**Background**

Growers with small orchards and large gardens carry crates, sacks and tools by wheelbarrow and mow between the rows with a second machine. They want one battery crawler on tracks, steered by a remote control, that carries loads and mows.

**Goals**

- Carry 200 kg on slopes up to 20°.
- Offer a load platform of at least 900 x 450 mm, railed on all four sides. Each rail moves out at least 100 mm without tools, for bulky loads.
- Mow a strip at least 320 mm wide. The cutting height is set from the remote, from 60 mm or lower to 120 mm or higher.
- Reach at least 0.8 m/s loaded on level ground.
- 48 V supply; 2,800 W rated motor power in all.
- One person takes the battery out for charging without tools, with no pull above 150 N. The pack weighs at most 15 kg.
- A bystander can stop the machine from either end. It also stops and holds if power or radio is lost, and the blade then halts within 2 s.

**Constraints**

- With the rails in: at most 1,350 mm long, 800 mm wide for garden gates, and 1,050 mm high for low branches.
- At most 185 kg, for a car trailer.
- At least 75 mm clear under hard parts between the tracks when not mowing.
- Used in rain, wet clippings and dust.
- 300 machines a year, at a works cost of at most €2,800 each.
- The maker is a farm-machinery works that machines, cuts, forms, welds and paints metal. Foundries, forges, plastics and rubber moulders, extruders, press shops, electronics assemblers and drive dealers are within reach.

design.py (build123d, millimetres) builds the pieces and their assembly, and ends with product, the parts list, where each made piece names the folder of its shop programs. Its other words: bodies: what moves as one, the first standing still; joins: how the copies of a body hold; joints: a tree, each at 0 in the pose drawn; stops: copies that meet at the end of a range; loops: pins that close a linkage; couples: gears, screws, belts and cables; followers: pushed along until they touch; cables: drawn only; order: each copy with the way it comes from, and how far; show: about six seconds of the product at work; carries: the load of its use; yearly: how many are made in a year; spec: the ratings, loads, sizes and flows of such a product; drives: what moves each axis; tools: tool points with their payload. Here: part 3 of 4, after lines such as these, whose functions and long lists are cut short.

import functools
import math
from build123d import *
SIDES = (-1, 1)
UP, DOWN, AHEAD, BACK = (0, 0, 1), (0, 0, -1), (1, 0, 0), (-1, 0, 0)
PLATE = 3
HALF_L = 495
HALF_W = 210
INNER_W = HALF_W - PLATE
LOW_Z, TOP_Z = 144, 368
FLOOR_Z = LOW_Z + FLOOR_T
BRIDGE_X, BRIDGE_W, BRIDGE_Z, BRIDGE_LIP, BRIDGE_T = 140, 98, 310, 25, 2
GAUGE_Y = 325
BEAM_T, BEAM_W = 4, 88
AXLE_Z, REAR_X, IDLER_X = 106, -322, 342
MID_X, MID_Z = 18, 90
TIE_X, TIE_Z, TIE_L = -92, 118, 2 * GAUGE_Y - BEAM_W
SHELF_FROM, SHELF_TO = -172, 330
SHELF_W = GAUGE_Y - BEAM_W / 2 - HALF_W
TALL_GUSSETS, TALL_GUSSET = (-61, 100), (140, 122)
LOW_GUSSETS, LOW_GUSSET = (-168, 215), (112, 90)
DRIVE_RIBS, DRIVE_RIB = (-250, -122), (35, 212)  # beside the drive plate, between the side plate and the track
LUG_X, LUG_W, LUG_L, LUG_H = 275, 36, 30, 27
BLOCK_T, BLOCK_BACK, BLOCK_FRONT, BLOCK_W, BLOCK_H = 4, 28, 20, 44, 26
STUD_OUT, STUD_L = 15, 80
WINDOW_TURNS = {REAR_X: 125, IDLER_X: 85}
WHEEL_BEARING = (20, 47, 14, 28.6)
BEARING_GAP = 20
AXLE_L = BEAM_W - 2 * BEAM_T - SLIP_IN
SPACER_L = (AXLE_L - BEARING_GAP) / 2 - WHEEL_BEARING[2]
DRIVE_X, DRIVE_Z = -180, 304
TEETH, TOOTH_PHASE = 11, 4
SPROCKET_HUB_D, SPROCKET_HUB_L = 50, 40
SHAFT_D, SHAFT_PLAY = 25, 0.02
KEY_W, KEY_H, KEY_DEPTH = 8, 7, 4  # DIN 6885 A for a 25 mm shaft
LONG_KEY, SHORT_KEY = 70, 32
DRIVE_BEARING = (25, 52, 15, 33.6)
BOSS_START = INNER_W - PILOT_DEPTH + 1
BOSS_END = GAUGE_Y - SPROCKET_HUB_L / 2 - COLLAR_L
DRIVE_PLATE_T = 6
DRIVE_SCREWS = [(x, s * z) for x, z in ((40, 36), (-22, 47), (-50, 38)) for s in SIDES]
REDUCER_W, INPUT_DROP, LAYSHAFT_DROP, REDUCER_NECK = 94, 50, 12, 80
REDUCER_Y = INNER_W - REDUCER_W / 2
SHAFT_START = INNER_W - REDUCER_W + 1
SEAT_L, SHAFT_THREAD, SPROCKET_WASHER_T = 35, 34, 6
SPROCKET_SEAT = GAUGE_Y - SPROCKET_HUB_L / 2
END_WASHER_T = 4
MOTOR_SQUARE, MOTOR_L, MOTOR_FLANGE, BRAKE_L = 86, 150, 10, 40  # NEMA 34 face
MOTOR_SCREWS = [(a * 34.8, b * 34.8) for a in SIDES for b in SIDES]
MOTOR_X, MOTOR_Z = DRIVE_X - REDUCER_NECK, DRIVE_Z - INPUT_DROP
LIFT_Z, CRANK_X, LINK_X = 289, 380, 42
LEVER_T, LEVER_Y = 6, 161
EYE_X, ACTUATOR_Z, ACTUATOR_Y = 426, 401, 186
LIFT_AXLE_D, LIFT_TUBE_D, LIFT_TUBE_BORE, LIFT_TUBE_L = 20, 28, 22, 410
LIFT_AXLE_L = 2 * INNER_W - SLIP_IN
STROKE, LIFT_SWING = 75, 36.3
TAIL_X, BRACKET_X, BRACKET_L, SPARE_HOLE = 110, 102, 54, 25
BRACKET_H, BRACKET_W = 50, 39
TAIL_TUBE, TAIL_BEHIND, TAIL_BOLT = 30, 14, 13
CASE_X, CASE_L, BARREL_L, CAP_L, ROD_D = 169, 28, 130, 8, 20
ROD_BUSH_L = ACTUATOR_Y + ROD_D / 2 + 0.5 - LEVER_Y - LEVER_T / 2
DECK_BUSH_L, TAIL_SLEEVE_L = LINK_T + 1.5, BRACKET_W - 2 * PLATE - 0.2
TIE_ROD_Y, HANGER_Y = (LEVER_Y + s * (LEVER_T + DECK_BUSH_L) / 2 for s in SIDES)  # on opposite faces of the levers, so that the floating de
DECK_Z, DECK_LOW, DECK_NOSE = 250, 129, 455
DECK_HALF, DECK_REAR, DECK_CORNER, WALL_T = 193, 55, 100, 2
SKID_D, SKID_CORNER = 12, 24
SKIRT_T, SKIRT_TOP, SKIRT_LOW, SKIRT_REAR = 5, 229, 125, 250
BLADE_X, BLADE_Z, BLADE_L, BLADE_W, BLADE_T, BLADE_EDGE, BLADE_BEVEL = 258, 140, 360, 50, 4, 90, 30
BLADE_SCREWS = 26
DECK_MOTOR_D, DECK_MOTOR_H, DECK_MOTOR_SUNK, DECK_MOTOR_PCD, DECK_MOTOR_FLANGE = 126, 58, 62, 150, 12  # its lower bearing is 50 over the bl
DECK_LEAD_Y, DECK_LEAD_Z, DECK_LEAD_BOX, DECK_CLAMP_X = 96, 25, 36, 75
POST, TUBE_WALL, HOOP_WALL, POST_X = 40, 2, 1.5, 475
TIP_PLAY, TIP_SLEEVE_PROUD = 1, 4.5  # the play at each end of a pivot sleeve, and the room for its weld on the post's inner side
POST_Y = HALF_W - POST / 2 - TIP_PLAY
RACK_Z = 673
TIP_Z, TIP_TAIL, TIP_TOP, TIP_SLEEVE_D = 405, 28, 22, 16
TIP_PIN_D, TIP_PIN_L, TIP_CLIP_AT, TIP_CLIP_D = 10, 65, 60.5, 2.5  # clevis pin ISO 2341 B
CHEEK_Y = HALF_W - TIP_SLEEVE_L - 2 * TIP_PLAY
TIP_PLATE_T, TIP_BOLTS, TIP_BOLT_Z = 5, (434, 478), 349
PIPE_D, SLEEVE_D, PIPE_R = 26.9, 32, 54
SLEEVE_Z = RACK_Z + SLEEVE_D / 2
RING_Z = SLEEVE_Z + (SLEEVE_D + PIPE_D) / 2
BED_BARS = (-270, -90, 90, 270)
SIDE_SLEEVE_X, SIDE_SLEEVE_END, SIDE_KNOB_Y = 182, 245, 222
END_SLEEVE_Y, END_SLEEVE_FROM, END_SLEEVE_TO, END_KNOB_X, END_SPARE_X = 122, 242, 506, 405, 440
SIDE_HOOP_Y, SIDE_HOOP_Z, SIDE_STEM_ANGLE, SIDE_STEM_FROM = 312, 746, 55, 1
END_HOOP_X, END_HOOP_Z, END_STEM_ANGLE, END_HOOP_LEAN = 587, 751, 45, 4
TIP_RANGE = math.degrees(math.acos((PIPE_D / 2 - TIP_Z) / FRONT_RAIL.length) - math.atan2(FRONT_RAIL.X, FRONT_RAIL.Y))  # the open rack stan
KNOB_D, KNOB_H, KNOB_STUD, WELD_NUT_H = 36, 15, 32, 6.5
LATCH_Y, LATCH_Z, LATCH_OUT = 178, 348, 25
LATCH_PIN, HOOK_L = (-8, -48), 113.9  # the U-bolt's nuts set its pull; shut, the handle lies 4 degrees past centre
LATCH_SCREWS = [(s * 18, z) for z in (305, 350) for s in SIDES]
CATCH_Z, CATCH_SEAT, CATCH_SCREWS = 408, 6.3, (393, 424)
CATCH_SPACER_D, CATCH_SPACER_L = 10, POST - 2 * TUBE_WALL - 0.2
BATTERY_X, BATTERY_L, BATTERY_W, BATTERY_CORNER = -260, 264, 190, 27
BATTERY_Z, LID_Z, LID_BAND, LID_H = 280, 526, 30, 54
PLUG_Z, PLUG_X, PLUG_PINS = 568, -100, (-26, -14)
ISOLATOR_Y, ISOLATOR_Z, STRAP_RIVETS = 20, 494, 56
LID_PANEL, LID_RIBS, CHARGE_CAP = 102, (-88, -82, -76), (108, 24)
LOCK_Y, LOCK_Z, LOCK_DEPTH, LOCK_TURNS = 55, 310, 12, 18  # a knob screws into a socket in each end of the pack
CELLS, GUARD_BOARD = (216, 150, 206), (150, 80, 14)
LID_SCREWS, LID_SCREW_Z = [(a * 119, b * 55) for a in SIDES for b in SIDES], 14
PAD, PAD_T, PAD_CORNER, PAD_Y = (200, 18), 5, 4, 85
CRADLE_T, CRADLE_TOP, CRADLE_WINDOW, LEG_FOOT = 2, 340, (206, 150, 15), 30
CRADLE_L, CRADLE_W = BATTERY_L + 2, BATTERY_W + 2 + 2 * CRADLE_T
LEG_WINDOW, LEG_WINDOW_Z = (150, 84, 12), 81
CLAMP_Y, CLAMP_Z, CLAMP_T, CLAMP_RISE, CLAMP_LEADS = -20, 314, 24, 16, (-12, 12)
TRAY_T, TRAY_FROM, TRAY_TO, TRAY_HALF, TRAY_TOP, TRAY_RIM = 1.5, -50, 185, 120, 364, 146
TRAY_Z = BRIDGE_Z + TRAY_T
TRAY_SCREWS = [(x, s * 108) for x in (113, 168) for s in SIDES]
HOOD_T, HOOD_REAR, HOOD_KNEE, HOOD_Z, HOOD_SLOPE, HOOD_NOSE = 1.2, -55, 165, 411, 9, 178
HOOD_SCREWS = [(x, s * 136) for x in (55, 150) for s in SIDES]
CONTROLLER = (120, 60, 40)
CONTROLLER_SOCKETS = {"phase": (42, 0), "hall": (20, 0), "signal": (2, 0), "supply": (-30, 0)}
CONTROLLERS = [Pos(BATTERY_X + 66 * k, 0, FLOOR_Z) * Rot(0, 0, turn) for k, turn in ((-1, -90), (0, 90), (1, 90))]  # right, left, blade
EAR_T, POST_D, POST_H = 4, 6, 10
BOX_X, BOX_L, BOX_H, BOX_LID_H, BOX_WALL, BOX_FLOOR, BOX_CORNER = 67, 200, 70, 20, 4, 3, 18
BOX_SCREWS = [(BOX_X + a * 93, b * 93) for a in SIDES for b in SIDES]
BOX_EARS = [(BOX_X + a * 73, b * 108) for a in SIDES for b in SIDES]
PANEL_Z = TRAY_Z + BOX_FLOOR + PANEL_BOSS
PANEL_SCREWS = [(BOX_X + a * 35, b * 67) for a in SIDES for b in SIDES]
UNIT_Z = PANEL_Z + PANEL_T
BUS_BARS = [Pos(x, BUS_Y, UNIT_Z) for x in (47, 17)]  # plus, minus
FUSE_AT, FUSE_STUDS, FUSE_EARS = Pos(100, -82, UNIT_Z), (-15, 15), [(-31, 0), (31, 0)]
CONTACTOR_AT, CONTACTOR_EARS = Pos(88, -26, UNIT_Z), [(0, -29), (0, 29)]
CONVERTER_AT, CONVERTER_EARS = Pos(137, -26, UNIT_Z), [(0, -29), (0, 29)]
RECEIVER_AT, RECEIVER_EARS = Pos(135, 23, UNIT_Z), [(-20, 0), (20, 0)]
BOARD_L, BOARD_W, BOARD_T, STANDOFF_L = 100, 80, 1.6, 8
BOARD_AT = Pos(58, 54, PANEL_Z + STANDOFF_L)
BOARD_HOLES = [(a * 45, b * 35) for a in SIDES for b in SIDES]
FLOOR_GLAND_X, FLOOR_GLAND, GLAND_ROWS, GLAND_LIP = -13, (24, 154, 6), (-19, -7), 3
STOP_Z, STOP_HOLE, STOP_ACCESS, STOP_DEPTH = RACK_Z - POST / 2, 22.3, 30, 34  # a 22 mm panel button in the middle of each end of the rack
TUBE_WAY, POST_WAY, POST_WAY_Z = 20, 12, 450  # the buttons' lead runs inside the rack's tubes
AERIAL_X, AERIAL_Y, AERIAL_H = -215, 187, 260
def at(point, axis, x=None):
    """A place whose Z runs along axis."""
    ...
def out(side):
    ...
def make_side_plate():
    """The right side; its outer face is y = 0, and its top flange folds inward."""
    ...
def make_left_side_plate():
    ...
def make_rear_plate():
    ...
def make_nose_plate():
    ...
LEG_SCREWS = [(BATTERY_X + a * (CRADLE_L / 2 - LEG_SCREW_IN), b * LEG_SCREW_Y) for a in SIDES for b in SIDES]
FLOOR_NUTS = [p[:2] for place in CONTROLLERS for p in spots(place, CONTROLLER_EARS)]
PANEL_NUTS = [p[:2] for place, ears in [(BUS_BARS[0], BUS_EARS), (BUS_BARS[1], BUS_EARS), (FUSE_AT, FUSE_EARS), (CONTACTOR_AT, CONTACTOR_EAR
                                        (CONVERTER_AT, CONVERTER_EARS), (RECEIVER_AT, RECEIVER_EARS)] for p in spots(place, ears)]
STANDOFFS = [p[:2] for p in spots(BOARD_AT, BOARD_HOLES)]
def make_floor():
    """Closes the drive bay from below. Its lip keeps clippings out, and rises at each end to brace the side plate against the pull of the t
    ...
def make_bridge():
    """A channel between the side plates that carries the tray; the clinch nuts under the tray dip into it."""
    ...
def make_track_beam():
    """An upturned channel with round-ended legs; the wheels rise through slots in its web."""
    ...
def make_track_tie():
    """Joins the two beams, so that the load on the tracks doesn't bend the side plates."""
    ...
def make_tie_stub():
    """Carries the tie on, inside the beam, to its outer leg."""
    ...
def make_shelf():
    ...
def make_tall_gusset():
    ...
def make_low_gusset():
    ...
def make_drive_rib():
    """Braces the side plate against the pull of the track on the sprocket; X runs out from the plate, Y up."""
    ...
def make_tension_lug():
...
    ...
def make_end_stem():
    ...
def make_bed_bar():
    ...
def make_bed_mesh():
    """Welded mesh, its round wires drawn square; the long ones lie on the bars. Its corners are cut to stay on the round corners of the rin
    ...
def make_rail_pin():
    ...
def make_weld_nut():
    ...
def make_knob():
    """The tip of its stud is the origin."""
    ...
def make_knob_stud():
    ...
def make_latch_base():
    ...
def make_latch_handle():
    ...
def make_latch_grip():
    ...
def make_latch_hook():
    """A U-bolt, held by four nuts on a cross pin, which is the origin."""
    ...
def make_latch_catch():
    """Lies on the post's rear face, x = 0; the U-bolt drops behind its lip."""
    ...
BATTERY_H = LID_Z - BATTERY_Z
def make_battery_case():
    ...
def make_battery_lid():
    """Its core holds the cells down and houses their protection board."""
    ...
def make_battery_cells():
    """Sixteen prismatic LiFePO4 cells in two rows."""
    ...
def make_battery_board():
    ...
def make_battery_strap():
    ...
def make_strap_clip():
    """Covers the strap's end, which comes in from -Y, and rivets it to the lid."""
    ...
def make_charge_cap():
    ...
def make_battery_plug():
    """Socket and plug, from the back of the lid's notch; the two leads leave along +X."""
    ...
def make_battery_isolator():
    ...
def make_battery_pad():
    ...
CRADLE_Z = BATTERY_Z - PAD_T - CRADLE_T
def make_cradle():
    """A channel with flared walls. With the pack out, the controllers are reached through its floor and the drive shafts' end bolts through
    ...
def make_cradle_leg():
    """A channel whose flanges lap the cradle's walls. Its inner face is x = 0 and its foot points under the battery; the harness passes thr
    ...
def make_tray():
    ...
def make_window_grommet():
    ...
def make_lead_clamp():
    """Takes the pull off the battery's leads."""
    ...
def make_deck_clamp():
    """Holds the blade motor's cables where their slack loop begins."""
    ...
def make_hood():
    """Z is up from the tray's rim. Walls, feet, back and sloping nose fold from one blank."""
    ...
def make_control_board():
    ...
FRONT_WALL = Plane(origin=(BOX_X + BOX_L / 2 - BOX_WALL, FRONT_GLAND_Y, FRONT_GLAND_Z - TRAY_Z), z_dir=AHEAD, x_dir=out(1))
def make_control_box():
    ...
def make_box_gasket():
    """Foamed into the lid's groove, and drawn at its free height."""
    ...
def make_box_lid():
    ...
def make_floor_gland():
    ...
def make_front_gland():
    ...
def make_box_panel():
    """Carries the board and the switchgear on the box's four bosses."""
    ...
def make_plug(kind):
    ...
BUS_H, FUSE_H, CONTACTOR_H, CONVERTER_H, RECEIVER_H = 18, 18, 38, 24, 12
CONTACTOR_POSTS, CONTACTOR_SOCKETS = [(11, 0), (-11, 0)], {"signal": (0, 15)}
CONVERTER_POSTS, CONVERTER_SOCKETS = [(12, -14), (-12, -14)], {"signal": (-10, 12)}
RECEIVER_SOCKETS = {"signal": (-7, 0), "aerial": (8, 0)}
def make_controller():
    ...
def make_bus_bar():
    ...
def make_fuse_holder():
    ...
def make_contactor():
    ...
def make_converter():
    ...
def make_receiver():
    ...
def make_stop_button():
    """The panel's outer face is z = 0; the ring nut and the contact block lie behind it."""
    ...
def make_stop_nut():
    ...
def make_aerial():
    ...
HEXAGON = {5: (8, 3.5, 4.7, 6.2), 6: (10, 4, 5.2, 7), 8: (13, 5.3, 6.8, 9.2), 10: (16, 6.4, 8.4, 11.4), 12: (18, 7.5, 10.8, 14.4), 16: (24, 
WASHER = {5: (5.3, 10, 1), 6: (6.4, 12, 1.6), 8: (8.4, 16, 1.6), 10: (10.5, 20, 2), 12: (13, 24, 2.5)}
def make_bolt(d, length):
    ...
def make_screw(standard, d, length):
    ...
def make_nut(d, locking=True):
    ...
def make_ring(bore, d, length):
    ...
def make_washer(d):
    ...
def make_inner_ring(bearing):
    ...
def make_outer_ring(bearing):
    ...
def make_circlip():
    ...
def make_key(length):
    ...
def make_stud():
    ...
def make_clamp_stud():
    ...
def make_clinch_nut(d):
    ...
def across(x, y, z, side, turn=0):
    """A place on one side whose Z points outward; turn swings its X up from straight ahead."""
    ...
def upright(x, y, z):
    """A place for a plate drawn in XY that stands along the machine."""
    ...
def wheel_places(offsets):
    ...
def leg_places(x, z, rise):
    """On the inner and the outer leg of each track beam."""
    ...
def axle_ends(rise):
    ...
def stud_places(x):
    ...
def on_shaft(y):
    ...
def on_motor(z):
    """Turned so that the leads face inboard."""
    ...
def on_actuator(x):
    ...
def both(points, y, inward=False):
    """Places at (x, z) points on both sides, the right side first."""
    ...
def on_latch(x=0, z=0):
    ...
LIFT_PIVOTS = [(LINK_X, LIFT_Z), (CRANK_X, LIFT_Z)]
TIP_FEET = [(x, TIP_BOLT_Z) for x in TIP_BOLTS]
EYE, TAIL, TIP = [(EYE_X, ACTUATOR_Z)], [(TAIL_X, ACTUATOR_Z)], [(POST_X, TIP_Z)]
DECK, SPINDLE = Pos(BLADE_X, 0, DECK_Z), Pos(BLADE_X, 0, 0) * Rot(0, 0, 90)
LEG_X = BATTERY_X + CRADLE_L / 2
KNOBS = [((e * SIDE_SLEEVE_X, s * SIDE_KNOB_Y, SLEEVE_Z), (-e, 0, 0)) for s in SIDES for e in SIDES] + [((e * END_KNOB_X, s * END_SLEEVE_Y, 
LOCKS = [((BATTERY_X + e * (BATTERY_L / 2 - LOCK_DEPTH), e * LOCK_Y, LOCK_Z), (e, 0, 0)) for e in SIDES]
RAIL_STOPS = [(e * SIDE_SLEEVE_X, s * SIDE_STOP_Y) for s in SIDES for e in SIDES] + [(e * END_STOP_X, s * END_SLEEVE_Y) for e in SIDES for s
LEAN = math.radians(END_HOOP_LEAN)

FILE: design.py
DECK_BRAKE = DECK * at((0, 0, DECK_MOTOR_H), DOWN, BACK)
LEAD_CLAMP, DECK_CLAMP = at((LEG_X + CRADLE_T, CLAMP_Y, CLAMP_Z), AHEAD), Pos(DECK_CLAMP_X, DECK_LEAD_Y, DECK_Z)
STOP_BUTTONS = [at((e * HALF_L, 0, STOP_Z), (e, 0, 0)) for e in SIDES]
CONTROLLER_PLUGS = {kind: [place * Pos(*xy, CONTROLLER[2]) for place in CONTROLLERS] for kind, xy in CONTROLLER_SOCKETS.items()}
BRAKE_PLUGS = [place * BRAKE_OUTLET for place in on_motor(-MOTOR_L) + [DECK_BRAKE]]
BOX_PLUGS = [place * Pos(*sockets["signal"], height) for place, sockets, height in (
    (CONTACTOR_AT, CONTACTOR_SOCKETS, CONTACTOR_H), (CONVERTER_AT, CONVERTER_SOCKETS, CONVERTER_H), (RECEIVER_AT, RECEIVER_SOCKETS, RECEIVER_H))]
AERIAL_PLUG = RECEIVER_AT * Pos(*RECEIVER_SOCKETS["aerial"], RECEIVER_H)


def skirt_places(rise, flip=1):
    return [DECK * at(p, way) * Pos(0, 0, rise) * Rot(90 - 90 * flip, 0, 0) for p, way in SKIRT_SCREWS + FLAP_SCREWS]


def knob_places(on_sleeve, on_leg):
    return [at(point, way) * Pos(0, 0, rise) for knobs, rise in ((KNOBS, on_sleeve), (LOCKS, on_leg)) for point, way in knobs]


def lift_pins(rise, away=True):
    """Outboard of the arms, and then inboard of the horns; Z runs away from the lever, or toward it."""
    return both(DECK_PINS, LEVER_Y + LEVER_T / 2 + rise, not away) + both(TIE_PINS, LEVER_Y - LEVER_T / 2 - rise, away)


def copies(piece, places):
    return [place * piece for place in places]


if __name__ == "__main__":
    m12, m10, m8, m6, m5 = (WASHER[d][2] for d in (12, 10, 8, 6, 5))
    bearing_seats = (-BEARING_GAP / 2 - WHEEL_BEARING[2], BEARING_GAP / 2)
    lever_out = LEVER_Y + LEVER_T / 2
    assembly = Compound(children=[
        Pos(0, -HALF_W, 0) * make_side_plate(),  # Right side plate-1
        Pos(0, HALF_W, 0) * make_left_side_plate(),  # Left side plate-1
        Pos(-HALF_L, 0, 0) * make_rear_plate(),  # Rear plate-1
        Pos(HALF_L, 0, 0) * Rot(0, 0, 180) * make_nose_plate(),  # Nose plate-1
        Pos(0, 0, LOW_Z) * make_floor(),  # Floor-1
        Pos(BRIDGE_X, 0, BRIDGE_Z) * make_bridge(),  # Bridge-1
        *copies(make_shelf(), [Pos((SHELF_FROM + SHELF_TO) / 2, s * (HALF_W + SHELF_W / 2), LOW_Z) for s in SIDES]),  # Shelf
        *copies(make_track_beam(), [Pos(0, s * GAUGE_Y, 0) for s in SIDES]),  # Track beam
        upright(TIE_X, TIE_L / 2, TIE_Z) * make_track_tie(),  # Track tie-1
        *copies(make_tie_stub(), both([(TIE_X, TIE_Z)], TIE_L / 2 + BEAM_T)),  # Tie stub
        *copies(make_tall_gusset(), [at((x, s * HALF_W, LOW_Z + BEAM_T), (s, 0, 0), out(s)) for s in SIDES for x in TALL_GUSSETS]),  # Tall gusset
        *copies(make_low_gusset(), [at((x, s * HALF_W, LOW_Z + BEAM_T), (s, 0, 0), out(s)) for s in SIDES for x in LOW_GUSSETS]),  # Low gusset
        *copies(make_drive_rib(), [at((x, s * HALF_W, LOW_Z + BEAM_T), (s, 0, 0), out(s)) for s in SIDES for x in DRIVE_RIBS]),  # Drive rib
        *copies(make_tension_lug(), leg_places(LUG_X, AXLE_Z, 0)),  # Tension lug
        *copies(make_actuator_bracket(), [Pos(BRACKET_X, s * ACTUATOR_Y, TOP_Z) for s in SIDES]),  # Actuator bracket

        *copies(make_end_wheel(), [across(x, GAUGE_Y, AXLE_Z, s, turn) for s in SIDES for x, turn in WINDOW_TURNS.items()]),  # End wheel
        *copies(make_middle_wheel(), [across(MID_X, GAUGE_Y, MID_Z, s) for s in SIDES]),  # Middle wheel
        *copies(make_axle(), wheel_places([-AXLE_L / 2])),  # Axle
        *copies(make_inner_ring(WHEEL_BEARING), wheel_places(bearing_seats)),  # Wheel bearing inner
        *copies(make_outer_ring(WHEEL_BEARING), wheel_places(bearing_seats)),  # Wheel bearing outer
        *copies(make_circlip(), wheel_places([-bearing_seats[0]])),  # Circlip
        *copies(make_axle_spacer(), wheel_places([-AXLE_L / 2, AXLE_L / 2 - SPACER_L])),  # Axle spacer
        *copies(make_washer(12), axle_ends(0)),  # Axle washer
        *copies(make_bolt(12, 25), axle_ends(m12)),  # Axle bolt
        *copies(make_tension_block(), leg_places(IDLER_X, AXLE_Z, 0)),  # Tension block
        *copies(make_stud(), stud_places(IDLER_X - BLOCK_BACK)),  # Tension stud
        *copies(make_nut(10, False), stud_places(LUG_X)),  # Tension nut
        *copies(make_nut(10, False), stud_places(LUG_X + HEXAGON[10][2])),  # Tension lock nut
        *copies(make_track(), [upright(0, s * GAUGE_Y, 0) for s in SIDES]),  # Track

        *copies(make_sprocket(), [upright(DRIVE_X, s * GAUGE_Y, DRIVE_Z) * Rot(0, 0, TOOTH_PHASE) for s in SIDES]),  # Sprocket
        *copies(make_drive_shaft(), on_shaft(SHAFT_START)),  # Drive shaft
        *copies(make_key(LONG_KEY), [p * Pos(SHAFT_D / 2 - KEY_DEPTH, 0, 0) for p in on_shaft(KEYS[0][0])]),  # Reducer key
        *copies(make_key(SHORT_KEY), [p * Pos(SHAFT_D / 2 - KEY_DEPTH, 0, 0) for p in on_shaft(KEYS[1][0])]),  # Sprocket key
        *copies(make_sprocket_washer(), on_shaft(SPROCKET_SEAT + SPROCKET_HUB_L)),  # Sprocket washer
        *copies(make_nut(16), on_shaft(SPROCKET_SEAT + SPROCKET_HUB_L + SPROCKET_WASHER_T)),  # Sprocket nut
        *copies(make_inner_ring(DRIVE_BEARING), on_shaft(BOSS_END - DRIVE_BEARING[2])),  # Drive bearing inner
        *copies(make_outer_ring(DRIVE_BEARING), on_shaft(BOSS_END - DRIVE_BEARING[2])),  # Drive bearing outer
        *copies(make_drive_spacer(), on_shaft(INNER_W)),  # Drive spacer
        *copies(make_end_washer(), on_shaft(INNER_W - REDUCER_W - END_WASHER_T)),  # End washer
        *copies(make_bolt(8, 20), both([(DRIVE_X, DRIVE_Z)], INNER_W - REDUCER_W - END_WASHER_T, True)),  # End bolt
        *copies(make_drive_plate(), both([(DRIVE_X, DRIVE_Z)], HALF_W)),  # Drive plate
        *copies(make_bearing_boss(), both([(DRIVE_X, DRIVE_Z)], BOSS_START)),  # Bearing boss
        *copies(make_screw("ISO4762", 8, 25), both([(DRIVE_X + x, DRIVE_Z + z) for x, z in DRIVE_SCREWS], HALF_W + DRIVE_PLATE_T)),  # Reducer screw
        *copies(make_reducer_case(), [Pos(DRIVE_X, s * REDUCER_Y, DRIVE_Z) for s in SIDES]),  # Reducer case
        *copies(make_reducer_wheel(), on_shaft(REDUCER_Y)),  # Reducer wheel
        *copies(make_reducer_layshaft(), [at((MOTOR_X + LAYSHAFT_FROM, s * REDUCER_Y, DRIVE_Z - LAYSHAFT_DROP), AHEAD) for s in SIDES]),  # Reducer layshaft
        *copies(make_reducer_pinion(), on_motor(0)),  # Reducer pinion
        *copies(make_motor_stator(), on_motor(0)),  # Motor stator
        *copies(make_motor_rotor(), on_motor(0)),  # Motor rotor
        *copies(make_hall_board(), on_motor(14 - MOTOR_L)),  # Hall board
        *copies(make_brake_magnet(), on_motor(-MOTOR_L)),  # Brake magnet
        *copies(make_brake_disc(), on_motor(-MOTOR_L)),  # Brake disc
        *copies(make_screw("ISO4762", 6, 20), [p * Pos(x, y, 0) * Rot(180, 0, 0) for p in on_motor(-MOTOR_FLANGE) for x, y in MOTOR_SCREWS]),  # Motor screw

        *copies(make_lift_axle(), [upright(x, LIFT_AXLE_L / 2, z) for x, z in LIFT_PIVOTS]),  # Lift axle
        *copies(make_bolt(12, 25), both(LIFT_PIVOTS, HALF_W)),  # Lift axle bolt
        *copies(make_lift_tube(), [upright(x, 0, z) for x, z in LIFT_PIVOTS]),  # Lift tube
        *copies(make_lift_bush(), both(LIFT_PIVOTS, LIFT_TUBE_L / 2)),  # Lift bush
        *copies(make_link_arm(), [upright(LINK_X, s * LEVER_Y, LIFT_Z) for s in SIDES]),  # Link arm
        *copies(make_bell_crank(), [upright(CRANK_X, s * LEVER_Y, LIFT_Z) for s in SIDES]),  # Bell crank
        *copies(make_tie_rod(), [upright(TIE_PINS[0][0], s * TIE_ROD_Y, TIE_PINS[0][1]) for s in SIDES]),  # Tie rod
        *copies(make_deck_bush(), lift_pins(0)),  # Deck bush
        *copies(make_washer(8), lift_pins(DECK_BUSH_L)),  # Deck pin washer
        *copies(make_bolt(8, 25), lift_pins(-LEVER_T, False)),  # Deck pin bolt
        *copies(make_nut(8), lift_pins(DECK_BUSH_L + m8)),  # Deck pin nut
        *copies(make_rod_bush(), both(EYE, lever_out)),  # Rod bush
        *copies(make_washer(8), both(EYE, lever_out + ROD_BUSH_L)),  # Rod washer
        *copies(make_bolt(8, 55), both(EYE, lever_out + ROD_BUSH_L + m8)),  # Rod bolt
        *copies(make_nut(8), both(EYE, lever_out - LEVER_T, True)),  # Rod nut
        *copies(make_actuator_case(), on_actuator(CASE_X)),  # Actuator case

        *copies(make_actuator_cap(), on_actuator(CASE_X + CASE_L + BARREL_L)),  # Actuator cap
        *copies(make_actuator_rod(), on_actuator(EYE_X)),  # Actuator rod
        *copies(make_tail_link(), on_actuator(CASE_X - TAIL_L)),  # Tail link
        *copies(make_bolt(6, 40), [Pos(CASE_X - TAIL_BOLT, s * ACTUATOR_Y, ACTUATOR_Z + TAIL_TUBE / 2) for s in SIDES]),  # Tail bolt
        *copies(make_nut(6), [at((CASE_X - TAIL_BOLT, s * ACTUATOR_Y, ACTUATOR_Z - TAIL_TUBE / 2), DOWN) for s in SIDES]),  # Tail nut
        *copies(make_tail_sleeve(), both(TAIL, ACTUATOR_Y - TAIL_SLEEVE_L / 2)),  # Tail sleeve
        *copies(make_bolt(8, 50), both(TAIL, ACTUATOR_Y + BRACKET_W / 2)),  # Bracket bolt
        *copies(make_nut(8), both(TAIL, ACTUATOR_Y - BRACKET_W / 2, True)),  # Bracket nut

        DECK * make_deck_top(),  # Deck top-1
        DECK * make_deck_wall(),  # Deck wall-1
        at((DECK_REAR, 0, 0), AHEAD, out(1)) * make_deck_baffle(),  # Deck baffle-1
        at((DECK_REAR + WALL_T + SKID_D / 2, 0, DECK_LOW), UP, out(-1)) * make_deck_skid(),  # Deck skid-1
        at((DECK_REAR - SKIRT_T, 0, 0), AHEAD, out(1)) * make_deck_flap(),  # Deck flap-1
        *copies(make_deck_hanger(), [upright(BLADE_X, s * HANGER_Y, DECK_Z) for s in SIDES]),  # Deck hanger
        DECK * make_deck_skirt(),  # Deck skirt-1
        *copies(make_washer(6), skirt_places(SKIRT_T)),  # Skirt washer
        *copies(make_screw("ISO7380", 6, 16), skirt_places(SKIRT_T + m6)),  # Skirt screw
        *copies(make_nut(6), skirt_places(-WALL_T, -1)),  # Skirt nut
        DECK * make_deck_motor_stator(),  # Deck motor stator-1
        SPINDLE * Pos(0, 0, DECK_Z) * make_deck_motor_rotor(),  # Deck motor rotor-1
        DECK_BRAKE * make_brake_magnet(),  # Blade brake magnet-1
        DECK_BRAKE * make_brake_disc(),  # Blade brake disc-1
        DECK_CLAMP * make_deck_clamp(),  # Deck clamp-1
        *copies(make_bolt(8, 16), [DECK * at((x, y, -PLATE), DOWN) for x, y in DECK_MOTOR_SCREWS]),  # Deck motor bolt
        SPINDLE * Pos(0, 0, HUB_Z) * make_blade_hub(),  # Blade hub-1
        SPINDLE * Pos(0, 0, BLADE_Z) * make_blade(),  # Blade-1
        *copies(make_bolt(8, 16), [SPINDLE * at((0, s * BLADE_SCREWS, BLADE_Z), DOWN) for s in SIDES]),  # Blade bolt
        at((BLADE_X, 0, BLADE_Z), DOWN) * make_washer(10),  # Spindle washer-1
        at((BLADE_X, 0, BLADE_Z - m10), DOWN) * make_bolt(10, 30),  # Spindle bolt-1

        *copies(make_cross_tube(), [at((e * POST_X, e * CROSS_TUBE_L / 2, RACK_Z - POST / 2), out(-e), (e, 0, 0)) for e in SIDES]),  # Cross tube
        *copies(make_long_tube(), [at((-LONG_TUBE_L / 2, s * POST_Y, RACK_Z - POST / 2), AHEAD) for s in SIDES]),  # Long tube
        *copies(make_rear_post(), [Pos(-POST_X, s * POST_Y, TOP_Z) * Rot(0, 0, 90 + 90 * s) for s in SIDES]),  # Rear post
        *copies(make_middle_post(), [Pos(0, s * POST_Y, TOP_Z) for s in SIDES]),  # Middle post
        *copies(make_front_post(), [Pos(POST_X, s * POST_Y, TIP_Z - TIP_TAIL) for s in SIDES]),  # Front post
        *copies(make_post_grommet(), [at((POST_X, s * POST_Y + POST / 2, POST_WAY_Z), out(1)) for s in SIDES]),  # Post grommet
        *copies(make_tube_cap(), both([(e * POST_X, RACK_Z - POST / 2) for e in SIDES], CROSS_TUBE_L / 2)),  # Tube cap
        *copies(make_side_sleeve(), [at((e * SIDE_SLEEVE_X, e * SIDE_SLEEVE_END, SLEEVE_Z), out(-e), DOWN) for e in SIDES]),  # Side sleeve
        *copies(make_end_sleeve(), [at((e * END_SLEEVE_FROM, s * END_SLEEVE_Y, SLEEVE_Z), (e, 0, 0), DOWN) for e in SIDES for s in SIDES]),  # End sleeve
        *copies(make_bed_bow(), [Pos(0, 0, RING_Z) * Rot(0, 0, turn) for turn in (180, 0)]),  # Bed bow
        *copies(make_bed_bar(), [at((x, 0, RING_Z), AHEAD, out(1)) for x in BED_BARS]),  # Bed bar
        Pos(0, 0, RING_Z + PIPE_D / 2) * make_bed_mesh(),  # Bed mesh-1
        *copies(make_weld_nut(), knob_places(SLEEVE_D / 2, LOCK_DEPTH + (CRADLE_L - BATTERY_L) / 2 + CRADLE_T)),  # Weld nut
        *copies(make_knob(), knob_places(PIPE_D / 2, 0)),  # Knob
        *copies(make_knob_stud(), knob_places(PIPE_D / 2, 0)),  # Knob stud
        *copies(make_rail_pin(), [at((x, y, SLEEVE_Z + PIPE_D / 2 - 0.5), DOWN, (1, 1, 0)) for x, y in RAIL_STOPS]),  # Rail stop pin
        *copies(make_side_hoop(), [upright(0, s * SIDE_HOOP_Y, SIDE_HOOP_Z) for s in SIDES]),  # Side hoop
        *copies(make_side_stem(), [at((e * SIDE_SLEEVE_X, s * SIDE_HOOP_Y, SIDE_HOOP_Z), (s, 0, 0), out(s)) for s in SIDES for e in SIDES]),  # Side stem
        *copies(make_end_hoop(), [at((e * END_HOOP_X, 0, END_HOOP_Z), (e * math.cos(LEAN), 0, math.sin(LEAN)), out(e)) for e in SIDES]),  # End hoop
        *copies(make_end_stem(), [at((e * END_HOOP_X, s * END_SLEEVE_Y, END_HOOP_Z), out(-e), (e, 0, 0)) for e in SIDES for s in SIDES]),  # End stem
        *copies(make_tip_plate(), [upright(POST_X, s * (HALF_W + TIP_PLATE_T / 2), TIP_Z) for s in SIDES]),  # Tip plate
        *copies(make_bolt(12, 30), both(TIP_FEET, INNER_W, True)),  # Tip plate bolt
        *copies(make_washer(12), both(TIP_FEET, HALF_W + TIP_PLATE_T)),  # Tip plate washer
        *copies(make_nut(12), both(TIP_FEET, HALF_W + TIP_PLATE_T + m12)),  # Tip plate nut
        *copies(make_tip_cheek(), [upright(POST_X, s * (CHEEK_Y - TIP_PLATE_T / 2), TIP_Z) for s in SIDES]),  # Tip cheek
        *copies(make_tip_sleeve(), both(TIP, CHEEK_Y + TIP_PLAY)),  # Tip sleeve
        *copies(make_tip_pin(), both(TIP, HALF_W + TIP_PLATE_T)),  # Tip pin
        *copies(make_washer(10), both(TIP, CHEEK_Y - TIP_PLATE_T, True)),  # Tip washer
        *copies(make_tip_clip(), [upright(POST_X, s * (HALF_W + TIP_PLATE_T - TIP_CLIP_AT), TIP_Z) for s in SIDES]),  # Tip clip
        *copies(make_latch_base(), on_latch()),  # Latch base
        *copies(make_latch_handle(), on_latch()),  # Latch handle
        *copies(make_latch_grip(), on_latch()),  # Latch grip
        *copies(make_latch_hook(), on_latch(*LATCH_PIN)),  # Latch hook
        *copies(make_screw("ISO7045", 5, 16), [at((-HALF_L - 3, s * LATCH_Y + y, z), BACK) for s in SIDES for y, z in LATCH_SCREWS]),  # Latch screw
        *copies(make_nut(5), [at((PLATE - HALF_L, s * LATCH_Y + y, z), AHEAD) for s in SIDES for y, z in LATCH_SCREWS]),  # Latch nut
        *copies(make_latch_catch(), [Pos(-HALF_L, s * LATCH_Y, CATCH_Z) for s in SIDES]),  # Latch catch
        *copies(make_catch_spacer(), [at((-POST_X - CATCH_SPACER_L / 2, s * LATCH_Y, z), AHEAD) for s in SIDES for z in CATCH_SCREWS]),  # Catch spacer
        *copies(make_screw("ISO7045", 5, 55), [at((-HALF_L - 3, s * LATCH_Y, z), BACK) for s in SIDES for z in CATCH_SCREWS]),  # Catch screw
        *copies(make_nut(5), [at((POST - HALF_L, s * LATCH_Y, z), AHEAD) for s in SIDES for z in CATCH_SCREWS]),  # Catch nut

        Pos(BATTERY_X, 0, CRADLE_Z) * make_cradle(),  # Cradle-1
        *copies(make_cradle_leg(), [Pos(BATTERY_X + e * CRADLE_L / 2, 0, FLOOR_Z) * Rot(0, 0, 90 + 90 * e) for e in SIDES]),  # Cradle leg
        *copies(make_clinch_nut(6), [Pos(x, y, FLOOR_Z + CRADLE_T) for x, y in LEG_SCREWS]),  # Cradle nut
        *copies(make_window_grommet(), [at((BATTERY_X + e * CRADLE_L / 2, 0, FLOOR_Z + LEG_WINDOW_Z), (e, 0, 0), out(1)) for e in SIDES]),  # Window grommet
        *copies(make_clamp_stud(), [LEAD_CLAMP * Pos(0, 0, -CRADLE_T), DECK_CLAMP * Pos(0, 0, -PLATE)]),  # Clamp stud
        LEAD_CLAMP * make_lead_clamp(),  # Lead clamp-1
        *copies(make_nut(6), [place * Pos(0, 0, CLAMP_T) for place in (LEAD_CLAMP, DECK_CLAMP)]),  # Clamp nut
        *copies(make_screw("ISO7380", 6, 10), [at((x, y, LOW_Z), DOWN) for x, y in LEG_SCREWS]),  # Cradle screw
        *copies(make_battery_pad(), [Pos(BATTERY_X, s * PAD_Y, BATTERY_Z - PAD_T) for s in SIDES]),  # Battery pad
        Pos(BATTERY_X, 0, BATTERY_Z) * make_battery_case(),  # Battery case-1
        Pos(BATTERY_X, 0, LID_Z) * make_battery_lid(),  # Battery lid-1
        Pos(BATTERY_X, 0, BATTERY_Z + 3) * make_battery_cells(),  # Battery cells-1
        Pos(BATTERY_X, 0, BATTERY_Z + 3 + CELLS[2]) * make_battery_board(),  # Battery management board-1
        *copies(make_screw("ISO7045", 5, 25), [Pos(BATTERY_X + x, y, LID_Z + LID_SCREW_Z) for x, y in LID_SCREWS]),  # Lid screw
        Pos(BATTERY_X, 0, LID_Z + LID_H) * make_battery_strap(),  # Battery strap-1
        *copies(make_strap_clip(), [Pos(BATTERY_X, s * STRAP_RIVETS, LID_Z + LID_H) * Rot(0, 0, 90 - 90 * s) for s in SIDES]),  # Strap clip
        Pos(BATTERY_X + CHARGE_CAP[0], CHARGE_CAP[1], LID_Z + LID_H - 6) * make_charge_cap(),  # Charge cap-1
        Pos(BATTERY_X + BATTERY_L / 2 - 30, sum(PLUG_PINS) / 2, PLUG_Z) * make_battery_plug(),  # Battery plug-1
        at((BATTERY_X + BATTERY_L / 2, ISOLATOR_Y, ISOLATOR_Z), AHEAD) * make_battery_isolator(),  # Battery isolator-1
        Pos(0, 0, BRIDGE_Z) * make_tray(),  # Tray-1
        *copies(make_screw("ISO7380", 6, 10), [Pos(x, y, TRAY_Z) for x, y in TRAY_SCREWS]),  # Tray screw
        *copies(make_clinch_nut(6), [at((x, y, BRIDGE_Z - BRIDGE_T), DOWN) for x, y in TRAY_SCREWS]),  # Tray nut
        *copies(make_clinch_nut(4), [at((x, y, LOW_Z), DOWN) for x, y in FLOOR_NUTS] + [at((x, y, PANEL_Z), DOWN) for x, y in PANEL_NUTS]),  # Unit nut
        *copies(make_clinch_nut(5), [at((x, y, TRAY_TOP - TRAY_T), DOWN) for x, y in HOOD_SCREWS] + [at((x, y, BRIDGE_Z), DOWN) for x, y in BOX_EARS]),  # Clinch nut
        Pos(0, 0, TRAY_TOP) * make_hood(),  # Hood-1
        *copies(make_screw("ISO7380", 5, 8), [Pos(x, y, TRAY_TOP + HOOD_T) for x, y in HOOD_SCREWS]),  # Hood screw
        Pos(0, 0, TRAY_Z) * make_control_box(),  # Control box-1
        *copies(make_screw("ISO7380", 5, 10), [Pos(x, y, TRAY_Z + EAR_T) for x, y in BOX_EARS]),  # Box screw
        Pos(0, 0, TRAY_Z + BOX_H) * make_box_lid(),  # Box lid-1
        Pos(0, 0, TRAY_Z + BOX_H) * make_box_gasket(),  # Box gasket-1
        *copies(make_screw("ISO7045", 4, 20), [Pos(x, y, TRAY_Z + BOX_H + BOX_LID_H / 2) for x, y in BOX_SCREWS]),  # Box lid screw
        Pos(FLOOR_GLAND_X, 0, TRAY_Z) * make_floor_gland(),  # Floor gland-1
        Pos(0, 0, TRAY_Z) * FRONT_WALL.location * make_front_gland(),  # Front gland-1
        Pos(0, 0, PANEL_Z) * make_box_panel(),  # Box panel-1
        *copies(make_screw("ISO7045", 4, 8), [Pos(x, y, UNIT_Z) for x, y in PANEL_SCREWS]),  # Panel screw
        *copies(make_controller(), CONTROLLERS),  # Motor controller
        *copies(make_plug("phase"), CONTROLLER_PLUGS["phase"]),  # Phase plug
        *copies(make_plug("hall"), CONTROLLER_PLUGS["hall"]),  # Hall plug
        *copies(make_plug("supply"), CONTROLLER_PLUGS["supply"]),  # Supply plug
        *copies(make_plug("signal"), CONTROLLER_PLUGS["signal"] + BRAKE_PLUGS + BOX_PLUGS),  # Signal plug
        AERIAL_PLUG * make_plug("aerial"),  # Aerial plug-1
        *copies(make_bus_bar(), BUS_BARS),  # Bus bar
        FUSE_AT * make_fuse_holder(),  # Fuse holder-1
        CONTACTOR_AT * make_contactor(),  # Contactor-1
        CONVERTER_AT * make_converter(),  # Converter-1
        RECEIVER_AT * make_receiver(),  # Receiver-1
        *copies(make_screw("ISO7045", 4, 10), [Pos(x, y, FLOOR_Z + EAR_T) for x, y in FLOOR_NUTS] + [Pos(x, y, UNIT_Z + EAR_T) for x, y in PANEL_NUTS]),  # Unit screw
        BOARD_AT * make_control_board(),  # Control board-1
        *copies(make_ring(3, 4.2, STANDOFF_L), [Pos(x, y, PANEL_Z) for x, y in STANDOFFS]),  # Standoff
        *copies(make_screw("ISO7045", 3, 6), [BOARD_AT * Pos(x, y, BOARD_T) for x, y in BOARD_HOLES]),  # Board screw
        *copies(make_stop_button(), STOP_BUTTONS),  # Stop button
        *copies(make_stop_nut(), [place * Pos(0, 0, -TUBE_WALL) * Rot(180, 0, 0) for place in STOP_BUTTONS]),  # Stop button nut
        Pos(AERIAL_X, AERIAL_Y, TOP_Z) * make_aerial(),  # Aerial-1
    ])


# ======================================================================== the product

YELLOW, ZINC, BLACK, IRON = "#f0cd0a paint", "zinc steel", "blackened steel", "#1f1d1d paint"
STEEL = "mild steel S235"


def made(finish, material, *names):
    return {name: {"folder": name.lower().replace(" ", "_"), "material": material, "finish": finish} for name in names}


def standard(size, *names, finish=ZINC):
    return {name: {"bought": size, "finish": finish} for name in names}


def unit(bought, parts):
    """The parts of one bought unit: name: (finish, material, grams, and its threads if it has any)."""
    return {name: {"bought": bought, "finish": part[0], "material": part[1], "grams": part[2], **({"threads": part[3]} if len(part) > 3 else {})} for name, part in parts.items()}


PITCH = {3: 0.5, 4: 0.7, 5: 0.8, 6: 1, 8: 1.25, 10: 1.5, 12: 1.75, 16: 2, 22: 1}


def thread(d, start, end, male=False):
    return {"male": male, "d": d, "pitch": PITCH[d], "from": list(start), "to": list(end)}


def n(name, *numbers):
    return [f"{name}-{k}" for k in numbers or (1,)]


def every(name, count):
    return n(name, *range(1, count + 1))


def share(name, k, count):
    """The k-th run of count copies."""
    return n(name, *range(k * count + 1, (k + 1) * count + 1))


def one(k, *names):
    """The k-th copy of each piece."""
    return [f"{name}-{k + 1}" for name in names]


def pairs(*names):
    return [f"{name}-{k}" for name in names for k in (1, 2)]


def put(names, way=None, travel=40, **more):
    return {"put": names, **({"from": list(way), "travel": travel} if way else {}), **more}


def group(name, *steps):
    return {"group": name, "steps": list(steps)}


def hinge(name, on, moves, point, axis=(0, 1, 0), **more):
    return {"name": name, "type": "hinge", "on": on, "moves": moves, "at": list(point), "axis": list(axis), **more}


def slide(name, on, moves, point, axis, span, **more):
    return {"name": name, "type": "slide", "on": on, "moves": moves, "at": list(point), "axis": list(axis), "range": span, **more}


def screw(name, on, moves, point, axis, d, span, **more):
    return {"name": name, "type": "screw", "on": on, "moves": moves, "at": list(point), "axis": list(axis), "pitch": PITCH[d], "range": span, **more}


ALU, PLASTIC, RACE, GEAR = "aluminium A380", "ABS", "bearing steel 100Cr6", "case-hardening steel 16MnCr5"
pieces = {
    **made(YELLOW, STEEL, "Right side plate", "Left side plate", "Rear plate", "Nose plate", "Floor", "Bridge", "Shelf", "Track beam", "Track tie", "Tie stub", "Tall gusset", "Low gusset", "Drive rib",
           "Tension lug", "Tension block", "Actuator bracket", "Lift tube", "Link arm", "Bell crank", "Tie rod", "Tail link", "Deck top", "Deck wall", "Deck baffle", "Deck skid", "Deck hanger",
           "Cross tube", "Long tube", "Rear post", "Middle post", "Front post", "Side sleeve", "End sleeve", "Bed bow", "Bed bar", "Side hoop", "Side stem", "End hoop",
           "End stem", "Tip plate", "Tip cheek", "Tip sleeve", "Cradle", "Cradle leg", "Tray"),
    **made(YELLOW, "steel DC01", "Hood"),
    **made(ZINC, "galvanised steel DX51D", "Box panel"),
    **made(IRON, "cast iron", "End wheel", "Middle wheel"),
    **made(IRON, "ductile iron", "Sprocket"),
    **made("#3a3432 paint", STEEL, "Drive plate", "Bearing boss"),
    **made(BLACK, "steel C45", "Axle", "Blade hub", "Drive shaft"),
    **made(ZINC, STEEL, "Lift axle", "Axle spacer", "Drive spacer", "End washer", "Sprocket washer", "Deck bush", "Rod bush", "Tail sleeve", "Catch spacer"),
    **made(BLACK, "wear steel 450 HB", "Blade"),
    **made("black rubber", "rubber EPDM", "Deck skirt", "Deck flap", "Battery pad"),
    **made("green", "FR4", "Control board"),
    **unit("rubber track 130 x 65 x 32, steel cord", {"Track": ("#2b2624 rubber", "rubber", 6500)}),
    **unit("helical-hypoid gearbox reducer, size 50, 40:1, 90 % efficient, 130 N m rated, 195 N m peak, 25 mm hollow output, 62 H7 pilot and six M8 holes a side, NEMA 34 input", {
        "Reducer case": ("#55565a paint", ALU, 2750, [thread(8, (x, s * REDUCER_W / 2, z), (x, s * (REDUCER_W / 2 - 18), z)) for s in SIDES for x, z in DRIVE_SCREWS]
                         + [thread(6, (-REDUCER_NECK, y, z - INPUT_DROP), (10 - REDUCER_NECK, y, z - INPUT_DROP)) for y, z in MOTOR_SCREWS]),
        "Reducer wheel": ("steel", GEAR, 1020), "Reducer layshaft": ("steel", GEAR, 210), "Reducer pinion": ("steel", GEAR, 115)}),
    **unit("brushless motor 48 V 1000 W 3000 rpm with Hall sensors and 24 V 2.5 N m spring brake", {
        "Motor stator": ("black paint", ALU, 2700), "Motor rotor": ("steel", "steel C45", 1100), "Hall board": ("green plastic", "FR4", 10),
        "Brake magnet": (BLACK, STEEL, 650), "Brake disc": ("dark grey plastic", "bakelite", 70)}),
    **unit("brushless mower motor 48 V 800 W 3000 rpm with Hall sensors and 24 V 2.5 N m spring brake", {
        "Deck motor stator": ("black paint", ALU, 2500, [thread(8, (x, y, 0), (x, y, DECK_MOTOR_FLANGE)) for x, y in DECK_MOTOR_SCREWS]),
        "Deck motor rotor": ("steel", "steel C45", 1300, [thread(10, (0, 0, SPINDLE_END), (0, 0, SPINDLE_END + 28))]),
        "Blade brake magnet": (BLACK, STEEL, 650), "Blade brake disc": ("dark grey plastic", "bakelite", 70)}),
    **unit("linear actuator 24 V 36 W 750 N, 75 mm stroke, self-locking lead screw, limit switches", {
        "Actuator case": ("aluminium", ALU, 750), "Actuator cap": ("black plastic", PLASTIC, 10), "Actuator rod": ("chrome", "stainless steel 304", 190)}),
    **unit("LiFePO4 battery 48 V 30 Ah with protection board, thermistor and isolator", {
        "Battery case": ("#d98a08 plastic", PLASTIC, 900, [thread(5, (x, y, BATTERY_H), (x, y, BATTERY_H - 15)) for x, y in LID_SCREWS]),
        "Battery lid": ("#171414 plastic", PLASTIC, 600), "Battery cells": ("blue plastic", "aluminium 3003-H14", 10900),
        "Battery management board": ("aluminium", "FR4", 300), "Battery strap": ("#3a3430 plastic", "PP", 60), "Battery plug": ("nickel", "zinc", 180),
        "Battery isolator": ("black plastic", PLASTIC, 60), "Strap clip": ("nickel", "zinc", 20), "Charge cap": ("#6d7468 plastic", PLASTIC, 8)}),
    **unit("toggle latch clamp 3 kN with U-bolt and catch", {
        "Latch base": (ZINC, STEEL, 90), "Latch handle": (ZINC, STEEL, 110), "Latch grip": ("#b3141a plastic", "PVC", 15), "Latch hook": (ZINC, STEEL, 55)}),
    **unit("latch catch plate", {"Latch catch": (ZINC, STEEL, 30)}),
    **unit("star knob 36 with M8 x 32 stud", {"Knob": ("black plastic", "PA6", 12), "Knob stud": (ZINC, STEEL, 15, [thread(8, (0, 0, 0), (0, 0, KNOB_STUD), True)])}),
    **unit("weld nut DIN 929 M8", {"Weld nut": (YELLOW, STEEL, 6, [thread(8, (0, 0, 0), (0, 0, WELD_NUT_H))])}),
    **unit("weld stud M10 x 80", {"Tension stud": (BLACK, STEEL, 42, [thread(10, (0, 0, -STUD_L), (0, 0, -3), True)])}),
    **unit("tube plug 40 x 40", {"Tube cap": ("black plastic", "HDPE", 6)}),
    **unit("welded wire mesh 50 x 25 x 3, cut to 1006 x 456 with four hand holes", {"Bed mesh": (YELLOW, STEEL, 1500)}),
    **unit("flanged plain bearing 20 x 23 x 21.5", {"Lift bush": ("dark grey plastic", "acetal (POM)", 4)}),
    **unit("parallel key DIN 6885 A 8 x 7 x 70", {"Reducer key": ("steel", "steel C45", 30)}),
    **unit("parallel key DIN 6885 A 8 x 7 x 32", {"Sprocket key": ("steel", "steel C45", 13)}),
    "Circlip": {"bought": "circlip DIN 472 47 x 1.75", "finish": BLACK, "material": "spring steel", "grams": 7, "flexible": True},
    **unit("spring pin ISO 8752 6 x 35", {"Rail stop pin": (ZINC, "spring steel", 4.7)}),
    **unit("clevis pin ISO 2341 B 10 x 65", {"Tip pin": (BLACK, "steel C45", 47)}),
    "Tip clip": {"bought": "R-clip 2.5 for a 10 mm pin", "finish": ZINC, "material": "spring steel", "grams": 4, "flexible": True},
    **unit("cable grommet for a 12 mm hole", {"Post grommet": ("black rubber", "rubber EPDM", 1)}),
    **unit("edge grommet strip for 2 mm sheet", {"Window grommet": ("black rubber", "rubber EPDM", 8)}),
    **unit("twin cable clamp, cord grip 2 x 8 mm", {"Lead clamp": ("black plastic", "PP", 16)}),
    **unit("twin cable clamp, cord grip 5 and 11 mm", {"Deck clamp": ("black plastic", "PP", 16)}),
    **unit("enclosure base IP66 200 x 200 x 70 with ears and brass inserts", {"Control box": ("light grey plastic", "PC", 460, [
        thread(4, (x, y, z), (x, y, z - depth)) for points, z, depth in ((BOX_SCREWS, BOX_H, 13), (PANEL_SCREWS, PANEL_Z - TRAY_Z, 8)) for x, y in points])}),
    **unit("enclosure lid IP66 200 x 200 x 20 with foamed gasket", {"Box lid": ("light grey plastic", "PC", 210), "Box gasket": ("black rubber", "foam", 3)}),
    **unit("split multi-cable gland IP66, 14 cables", {"Floor gland": ("black rubber", "rubber EPDM", 45)}),
    **unit("split multi-cable gland IP66, 4 cables", {"Front gland": ("black rubber", "rubber EPDM", 9)}),
    **unit("keyed plug IP67, 3 poles, 45 A", {"Phase plug": ("black plastic", "PA6", 18)}),
    **unit("keyed plug IP67, 2 poles, 45 A", {"Supply plug": ("black plastic", "PA6", 14)}),
    **unit("keyed plug IP67, 5 poles, 2 A", {"Hall plug": ("black plastic", "PA6", 5)}),
    **unit("keyed plug IP67, 4 poles, 5 A", {"Signal plug": ("black plastic", "PA6", 4)}),
    **unit("keyed coaxial plug", {"Aerial plug": ("black plastic", "PA6", 3)}),
    **unit("brushless motor controller 48 V 25 A, 40 A peak, potted IP65, with keyed sockets", {"Motor controller": ("aluminium", ALU, 450)}),
    **unit("insulated bus bar 48 V 150 A, four M6 studs", {"Bus bar": ("black plastic", "PA6", 90)}),
    **unit("fuse holder with 58 V 80 A bolt-down fuse", {"Fuse holder": ("black plastic", "PA6", 50)}),
    **unit("DC contactor 48 V 150 A with precharge resistor, 24 V 5 W coil", {"Contactor": ("dark grey plastic", "PA6", 300)}),
    **unit("DC-DC converter 48 V to 24 V 5 A 120 W, fused", {"Converter": ("aluminium", ALU, 130)}),
    **unit("radio receiver 2.4 GHz 5 V 0.3 W with failsafe", {"Receiver": ("black plastic", PLASTIC, 15)}),
    **unit("whip aerial 2.4 GHz with magnet foot", {"Aerial": ("dark grey paint", STEEL, 45)}),
    **unit("emergency stop switch 22 mm, latching, normally closed, 24 V 10 A", {
        "Stop button": ("red plastic", "PA6", 45, [thread(22, (0, 0, -1), (0, 0, -14), True)]), "Stop button nut": ("black plastic", "PA6", 4, [thread(22, (0, 0, 0), (0, 0, 6))])}),
    **unit("sealed ball bearing 6204-2RS, 20 x 47 x 14", {"Wheel bearing inner": ("steel", RACE, 35), "Wheel bearing outer": ("steel", RACE, 72)}),
    **unit("sealed ball bearing 6205-2RS, 25 x 52 x 15", {"Drive bearing inner": ("steel", RACE, 45), "Drive bearing outer": ("steel", RACE, 85)}),
    # Screws without a nylon-insert nut go in with medium thread-locker.
    **standard("ISO4017 M12x25", "Axle bolt", "Lift axle bolt", finish=BLACK),
    **standard("ISO4017 M12x30", "Tip plate bolt"),
    **standard("ISO4017 M10x30", "Spindle bolt"),
    **standard("ISO4017 M8x50", "Bracket bolt", finish=BLACK),
    **standard("ISO4017 M8x55", "Rod bolt"),
    **standard("ISO4017 M8x25", "Deck pin bolt"),
    **standard("ISO4017 M8x20", "End bolt"),
    **standard("ISO4017 M8x16", "Deck motor bolt", "Blade bolt"),
    **standard("ISO4017 M6x40", "Tail bolt", finish=BLACK),
    **standard("ISO4762 M8x25", "Reducer screw"),
    **standard("ISO4762 M6x20", "Motor screw"),
    **standard("ISO7380 M6x16", "Skirt screw", finish=BLACK),
    **standard("ISO7380 M6x10", "Cradle screw", "Tray screw"),
    **standard("ISO7380 M5x10", "Box screw"),
    **standard("ISO7380 M5x8", "Hood screw"),
    **standard("ISO7045 M5x55", "Catch screw"),
    **standard("ISO7045 M5x25", "Lid screw", finish=BLACK),
    **standard("ISO7045 M5x16", "Latch screw"),
    **standard("ISO7045 M4x20", "Box lid screw"),
    **standard("ISO7045 M4x10", "Unit screw"),
    **standard("ISO7045 M4x8", "Panel screw"),
    **standard("ISO7045 M3x6", "Board screw"),
    **standard("ISO7040 M16", "Sprocket nut"),
    **standard("ISO7040 M12", "Tip plate nut"),
    **standard("ISO7040 M8", "Deck pin nut", "Rod nut", "Bracket nut"),
    **standard("ISO7040 M6", "Tail nut", "Skirt nut", "Clamp nut"),
    **standard("ISO7040 M5", "Latch nut", "Catch nut"),
    **standard("ISO4032 M10", "Tension nut", "Tension lock nut"),
    **standard("ISO7089 M12", "Axle washer", "Tip plate washer"),
    **standard("ISO7089 M10", "Spindle washer", "Tip washer"),
    **standard("ISO7089 M8", "Deck pin washer", "Rod washer"),
    **standard("ISO7089 M6", "Skirt washer", finish=BLACK),
    **standard("CLINCH M6", "Cradle nut", "Tray nut"),
    **standard("CLINCH M5", "Clinch nut"),
    **standard("CLINCH M4", "Unit nut"),
    **standard("STUD M6x35", "Clamp stud"),
    **standard("STANDOFF M3x8", "Standoff"),
}

SIDE_PLATES = ["Right side plate-1", "Left side plate-1"]
RACK_FRAME = pairs("Cross tube", "Long tube", "Rear post", "Middle post", "Front post", "Tip sleeve", "Side sleeve", "Bed bow") + every("End sleeve", 4) + every("Bed bar", 4) + ["Bed mesh-1"] + every("Weld nut", 8)
PIN_SET = ("Deck bush", "Deck pin washer", "Deck pin bolt", "Deck pin nut")
bodies = {
    "frame": ["Floor-1"],
    "rack": RACK_FRAME + every("Tube cap", 4) + pairs("Latch catch", "Post grommet", "Stop button", "Stop button nut") + every("Catch screw", 4) + every("Catch spacer", 4) + every("Catch nut", 4),
    "rear link": ["Lift tube-1"] + pairs("Link arm") + n("Lift bush", 1, 3) + [c for name in PIN_SET for c in n(name, 1, 3, 5, 7)],
    "crank": ["Lift tube-2"] + pairs("Bell crank", "Rod bush", "Rod washer", "Rod bolt", "Rod nut") + n("Lift bush", 2, 4) + [c for name in PIN_SET for c in n(name, 2, 4, 6, 8)],
    "deck": one(0, "Deck top", "Deck wall", "Deck baffle", "Deck skid", "Deck skirt", "Deck flap", "Deck motor stator", "Blade brake magnet", "Deck clamp")
    + one(1, "Clamp stud", "Clamp nut") + ["Signal plug-6"] + pairs("Deck hanger") + every("Deck motor bolt", 4)
    + [c for name in ("Skirt washer", "Skirt screw", "Skirt nut") for c in every(name, len(SKIRT_SCREWS + FLAP_SCREWS))],
    "blade": one(0, "Deck motor rotor", "Blade brake disc", "Blade hub", "Blade", "Spindle washer", "Spindle bolt") + pairs("Blade bolt"),
}

joints = [
    hinge("crank", "frame", "crank", (CRANK_X, 0, LIFT_Z), range=[-LIFT_SWING, 0]),
    hinge("rear link", "frame", "rear link", (LINK_X, 0, LIFT_Z), range=[-LIFT_SWING, 0]),
    hinge("deck", "rear link", "deck", (DECK_PINS[0][0], 0, DECK_PINS[0][1]), range=[-2, LIFT_SWING]),
    hinge("blade", "deck", "blade", (BLADE_X, 0, DECK_Z), UP),
    hinge("tip", "frame", "rack", (POST_X, 0, TIP_Z), range=[0, TIP_RANGE], holds_by="hand"),  # lifted when empty, with 130 N, to free the battery; it stays open past centre
]
loops = []
followers = [{"joint": "deck", "between": ["Deck hanger-1", "Deck bush-2"], "toward": 1}]  # its weight hangs it on the front pins; a hump lifts it off them
stops = [{"joint": "tip", "at": 0, "between": ["Rear post-1", SIDE_PLATES[0]]}]
drives = [{"joint": "blade", "by": ["Deck motor stator-1", "Deck motor rotor-1"], "rated": 2.5, "peak": 5, "speed": 18000, "brake": True}]  # the brake stops it in 1 s
couples = []
welds = [(a, b) for a in SIDE_PLATES for b in ("Floor-1", "Rear plate-1", "Nose plate-1", "Bridge-1")] + [("Floor-1", "Rear plate-1")] + [("Nose plate-1", b) for b in pairs("Tip cheek")]
welds += [("Deck top-1", b) for b in ["Deck wall-1", "Deck baffle-1"] + pairs("Deck hanger")] + [("Deck wall-1", "Deck baffle-1"), ("Deck wall-1", "Deck skid-1"), ("Deck baffle-1", "Deck skid-1")]
welds += [("Cradle-1", b) for b in pairs("Cradle leg")] + list(zip(pairs("Cradle leg"), n("Weld nut", 9, 10))) + [pairs("Bed bow")]
welds += [("Bed mesh-1", b) for b in every("Bed bar", 4) + pairs("Bed bow")]
units_on_floor, units_on_panel = range(1, len(FLOOR_NUTS) + 1), range(len(FLOOR_NUTS) + 1, len(FLOOR_NUTS + PANEL_NUTS) + 1)
panel_inserts = every("Standoff", 4) + n("Unit nut", *units_on_panel)
presses = [("Tray-1", b) for b in every("Clinch nut", 8)] + [("Box panel-1", b) for b in panel_inserts] + [("Floor-1", b) for b in n("Unit nut", *units_on_floor)] + [("Bridge-1", b) for b in every("Tray nut", 4)]
presses += [(f"Cradle leg-{k + 1}", b) for k in (0, 1) for b in share("Cradle nut", k, 2)] + [("Cradle leg-2", "Clamp stud-1"), ("Deck top-1", "Clamp stud-2")]
CONTROLLER_PLUG_NAMES = ("Phase plug", "Hall plug", "Supply plug", "Signal plug")
presses += [one(k, "Motor controller", plug) for k in range(3) for plug in CONTROLLER_PLUG_NAMES] + [("Receiver-1", "Aerial plug-1")]
presses += list(zip(pairs("Brake magnet") + one(0, "Blade brake magnet", "Contactor", "Converter", "Receiver"), n("Signal plug", *range(4, 10))))
joins = [["Aerial-1", SIDE_PLATES[1], "magnet"], ["Floor gland-1", "Control box-1", "snap"], ["Front gland-1", "Control box-1", "snap"]]
for k in (0, 1):
    joins += [[f"Battery pad-{k + 1}", "Cradle-1", "glue"], ["Battery case-1", f"Battery pad-{k + 1}", "rests"]]
    joins += [one(k, *names) + ["snap"] for names in (("Window grommet", "Cradle leg"), ("Post grommet", "Front post"), ("Tip clip", "Tip pin"))]
    bodies[f"battery lock {k + 1}"] = one(len(KNOBS) + k, "Knob", "Knob stud")
    joints.append(screw(f"battery lock {k + 1}", "frame", f"battery lock {k + 1}", *LOCKS[k], 8, [0, 360 * LOCK_TURNS], comes_out=True))
# The pack's maker screws and rivets plug, strap and isolator on
presses += [("Battery lid-1", "Battery plug-1"), ("Battery lid-1", "Charge cap-1"), ("Battery case-1", "Battery isolator-1")] + [("Battery lid-1", b) for b in pairs("Strap clip")]
chassis, rack, running_gear, tracks, ties, lift, rails = [put(["Floor-1"]), put(n("Unit nut", *units_on_floor), DOWN, 15)], [put(["Long tube-1"])], [], [], [], [], []
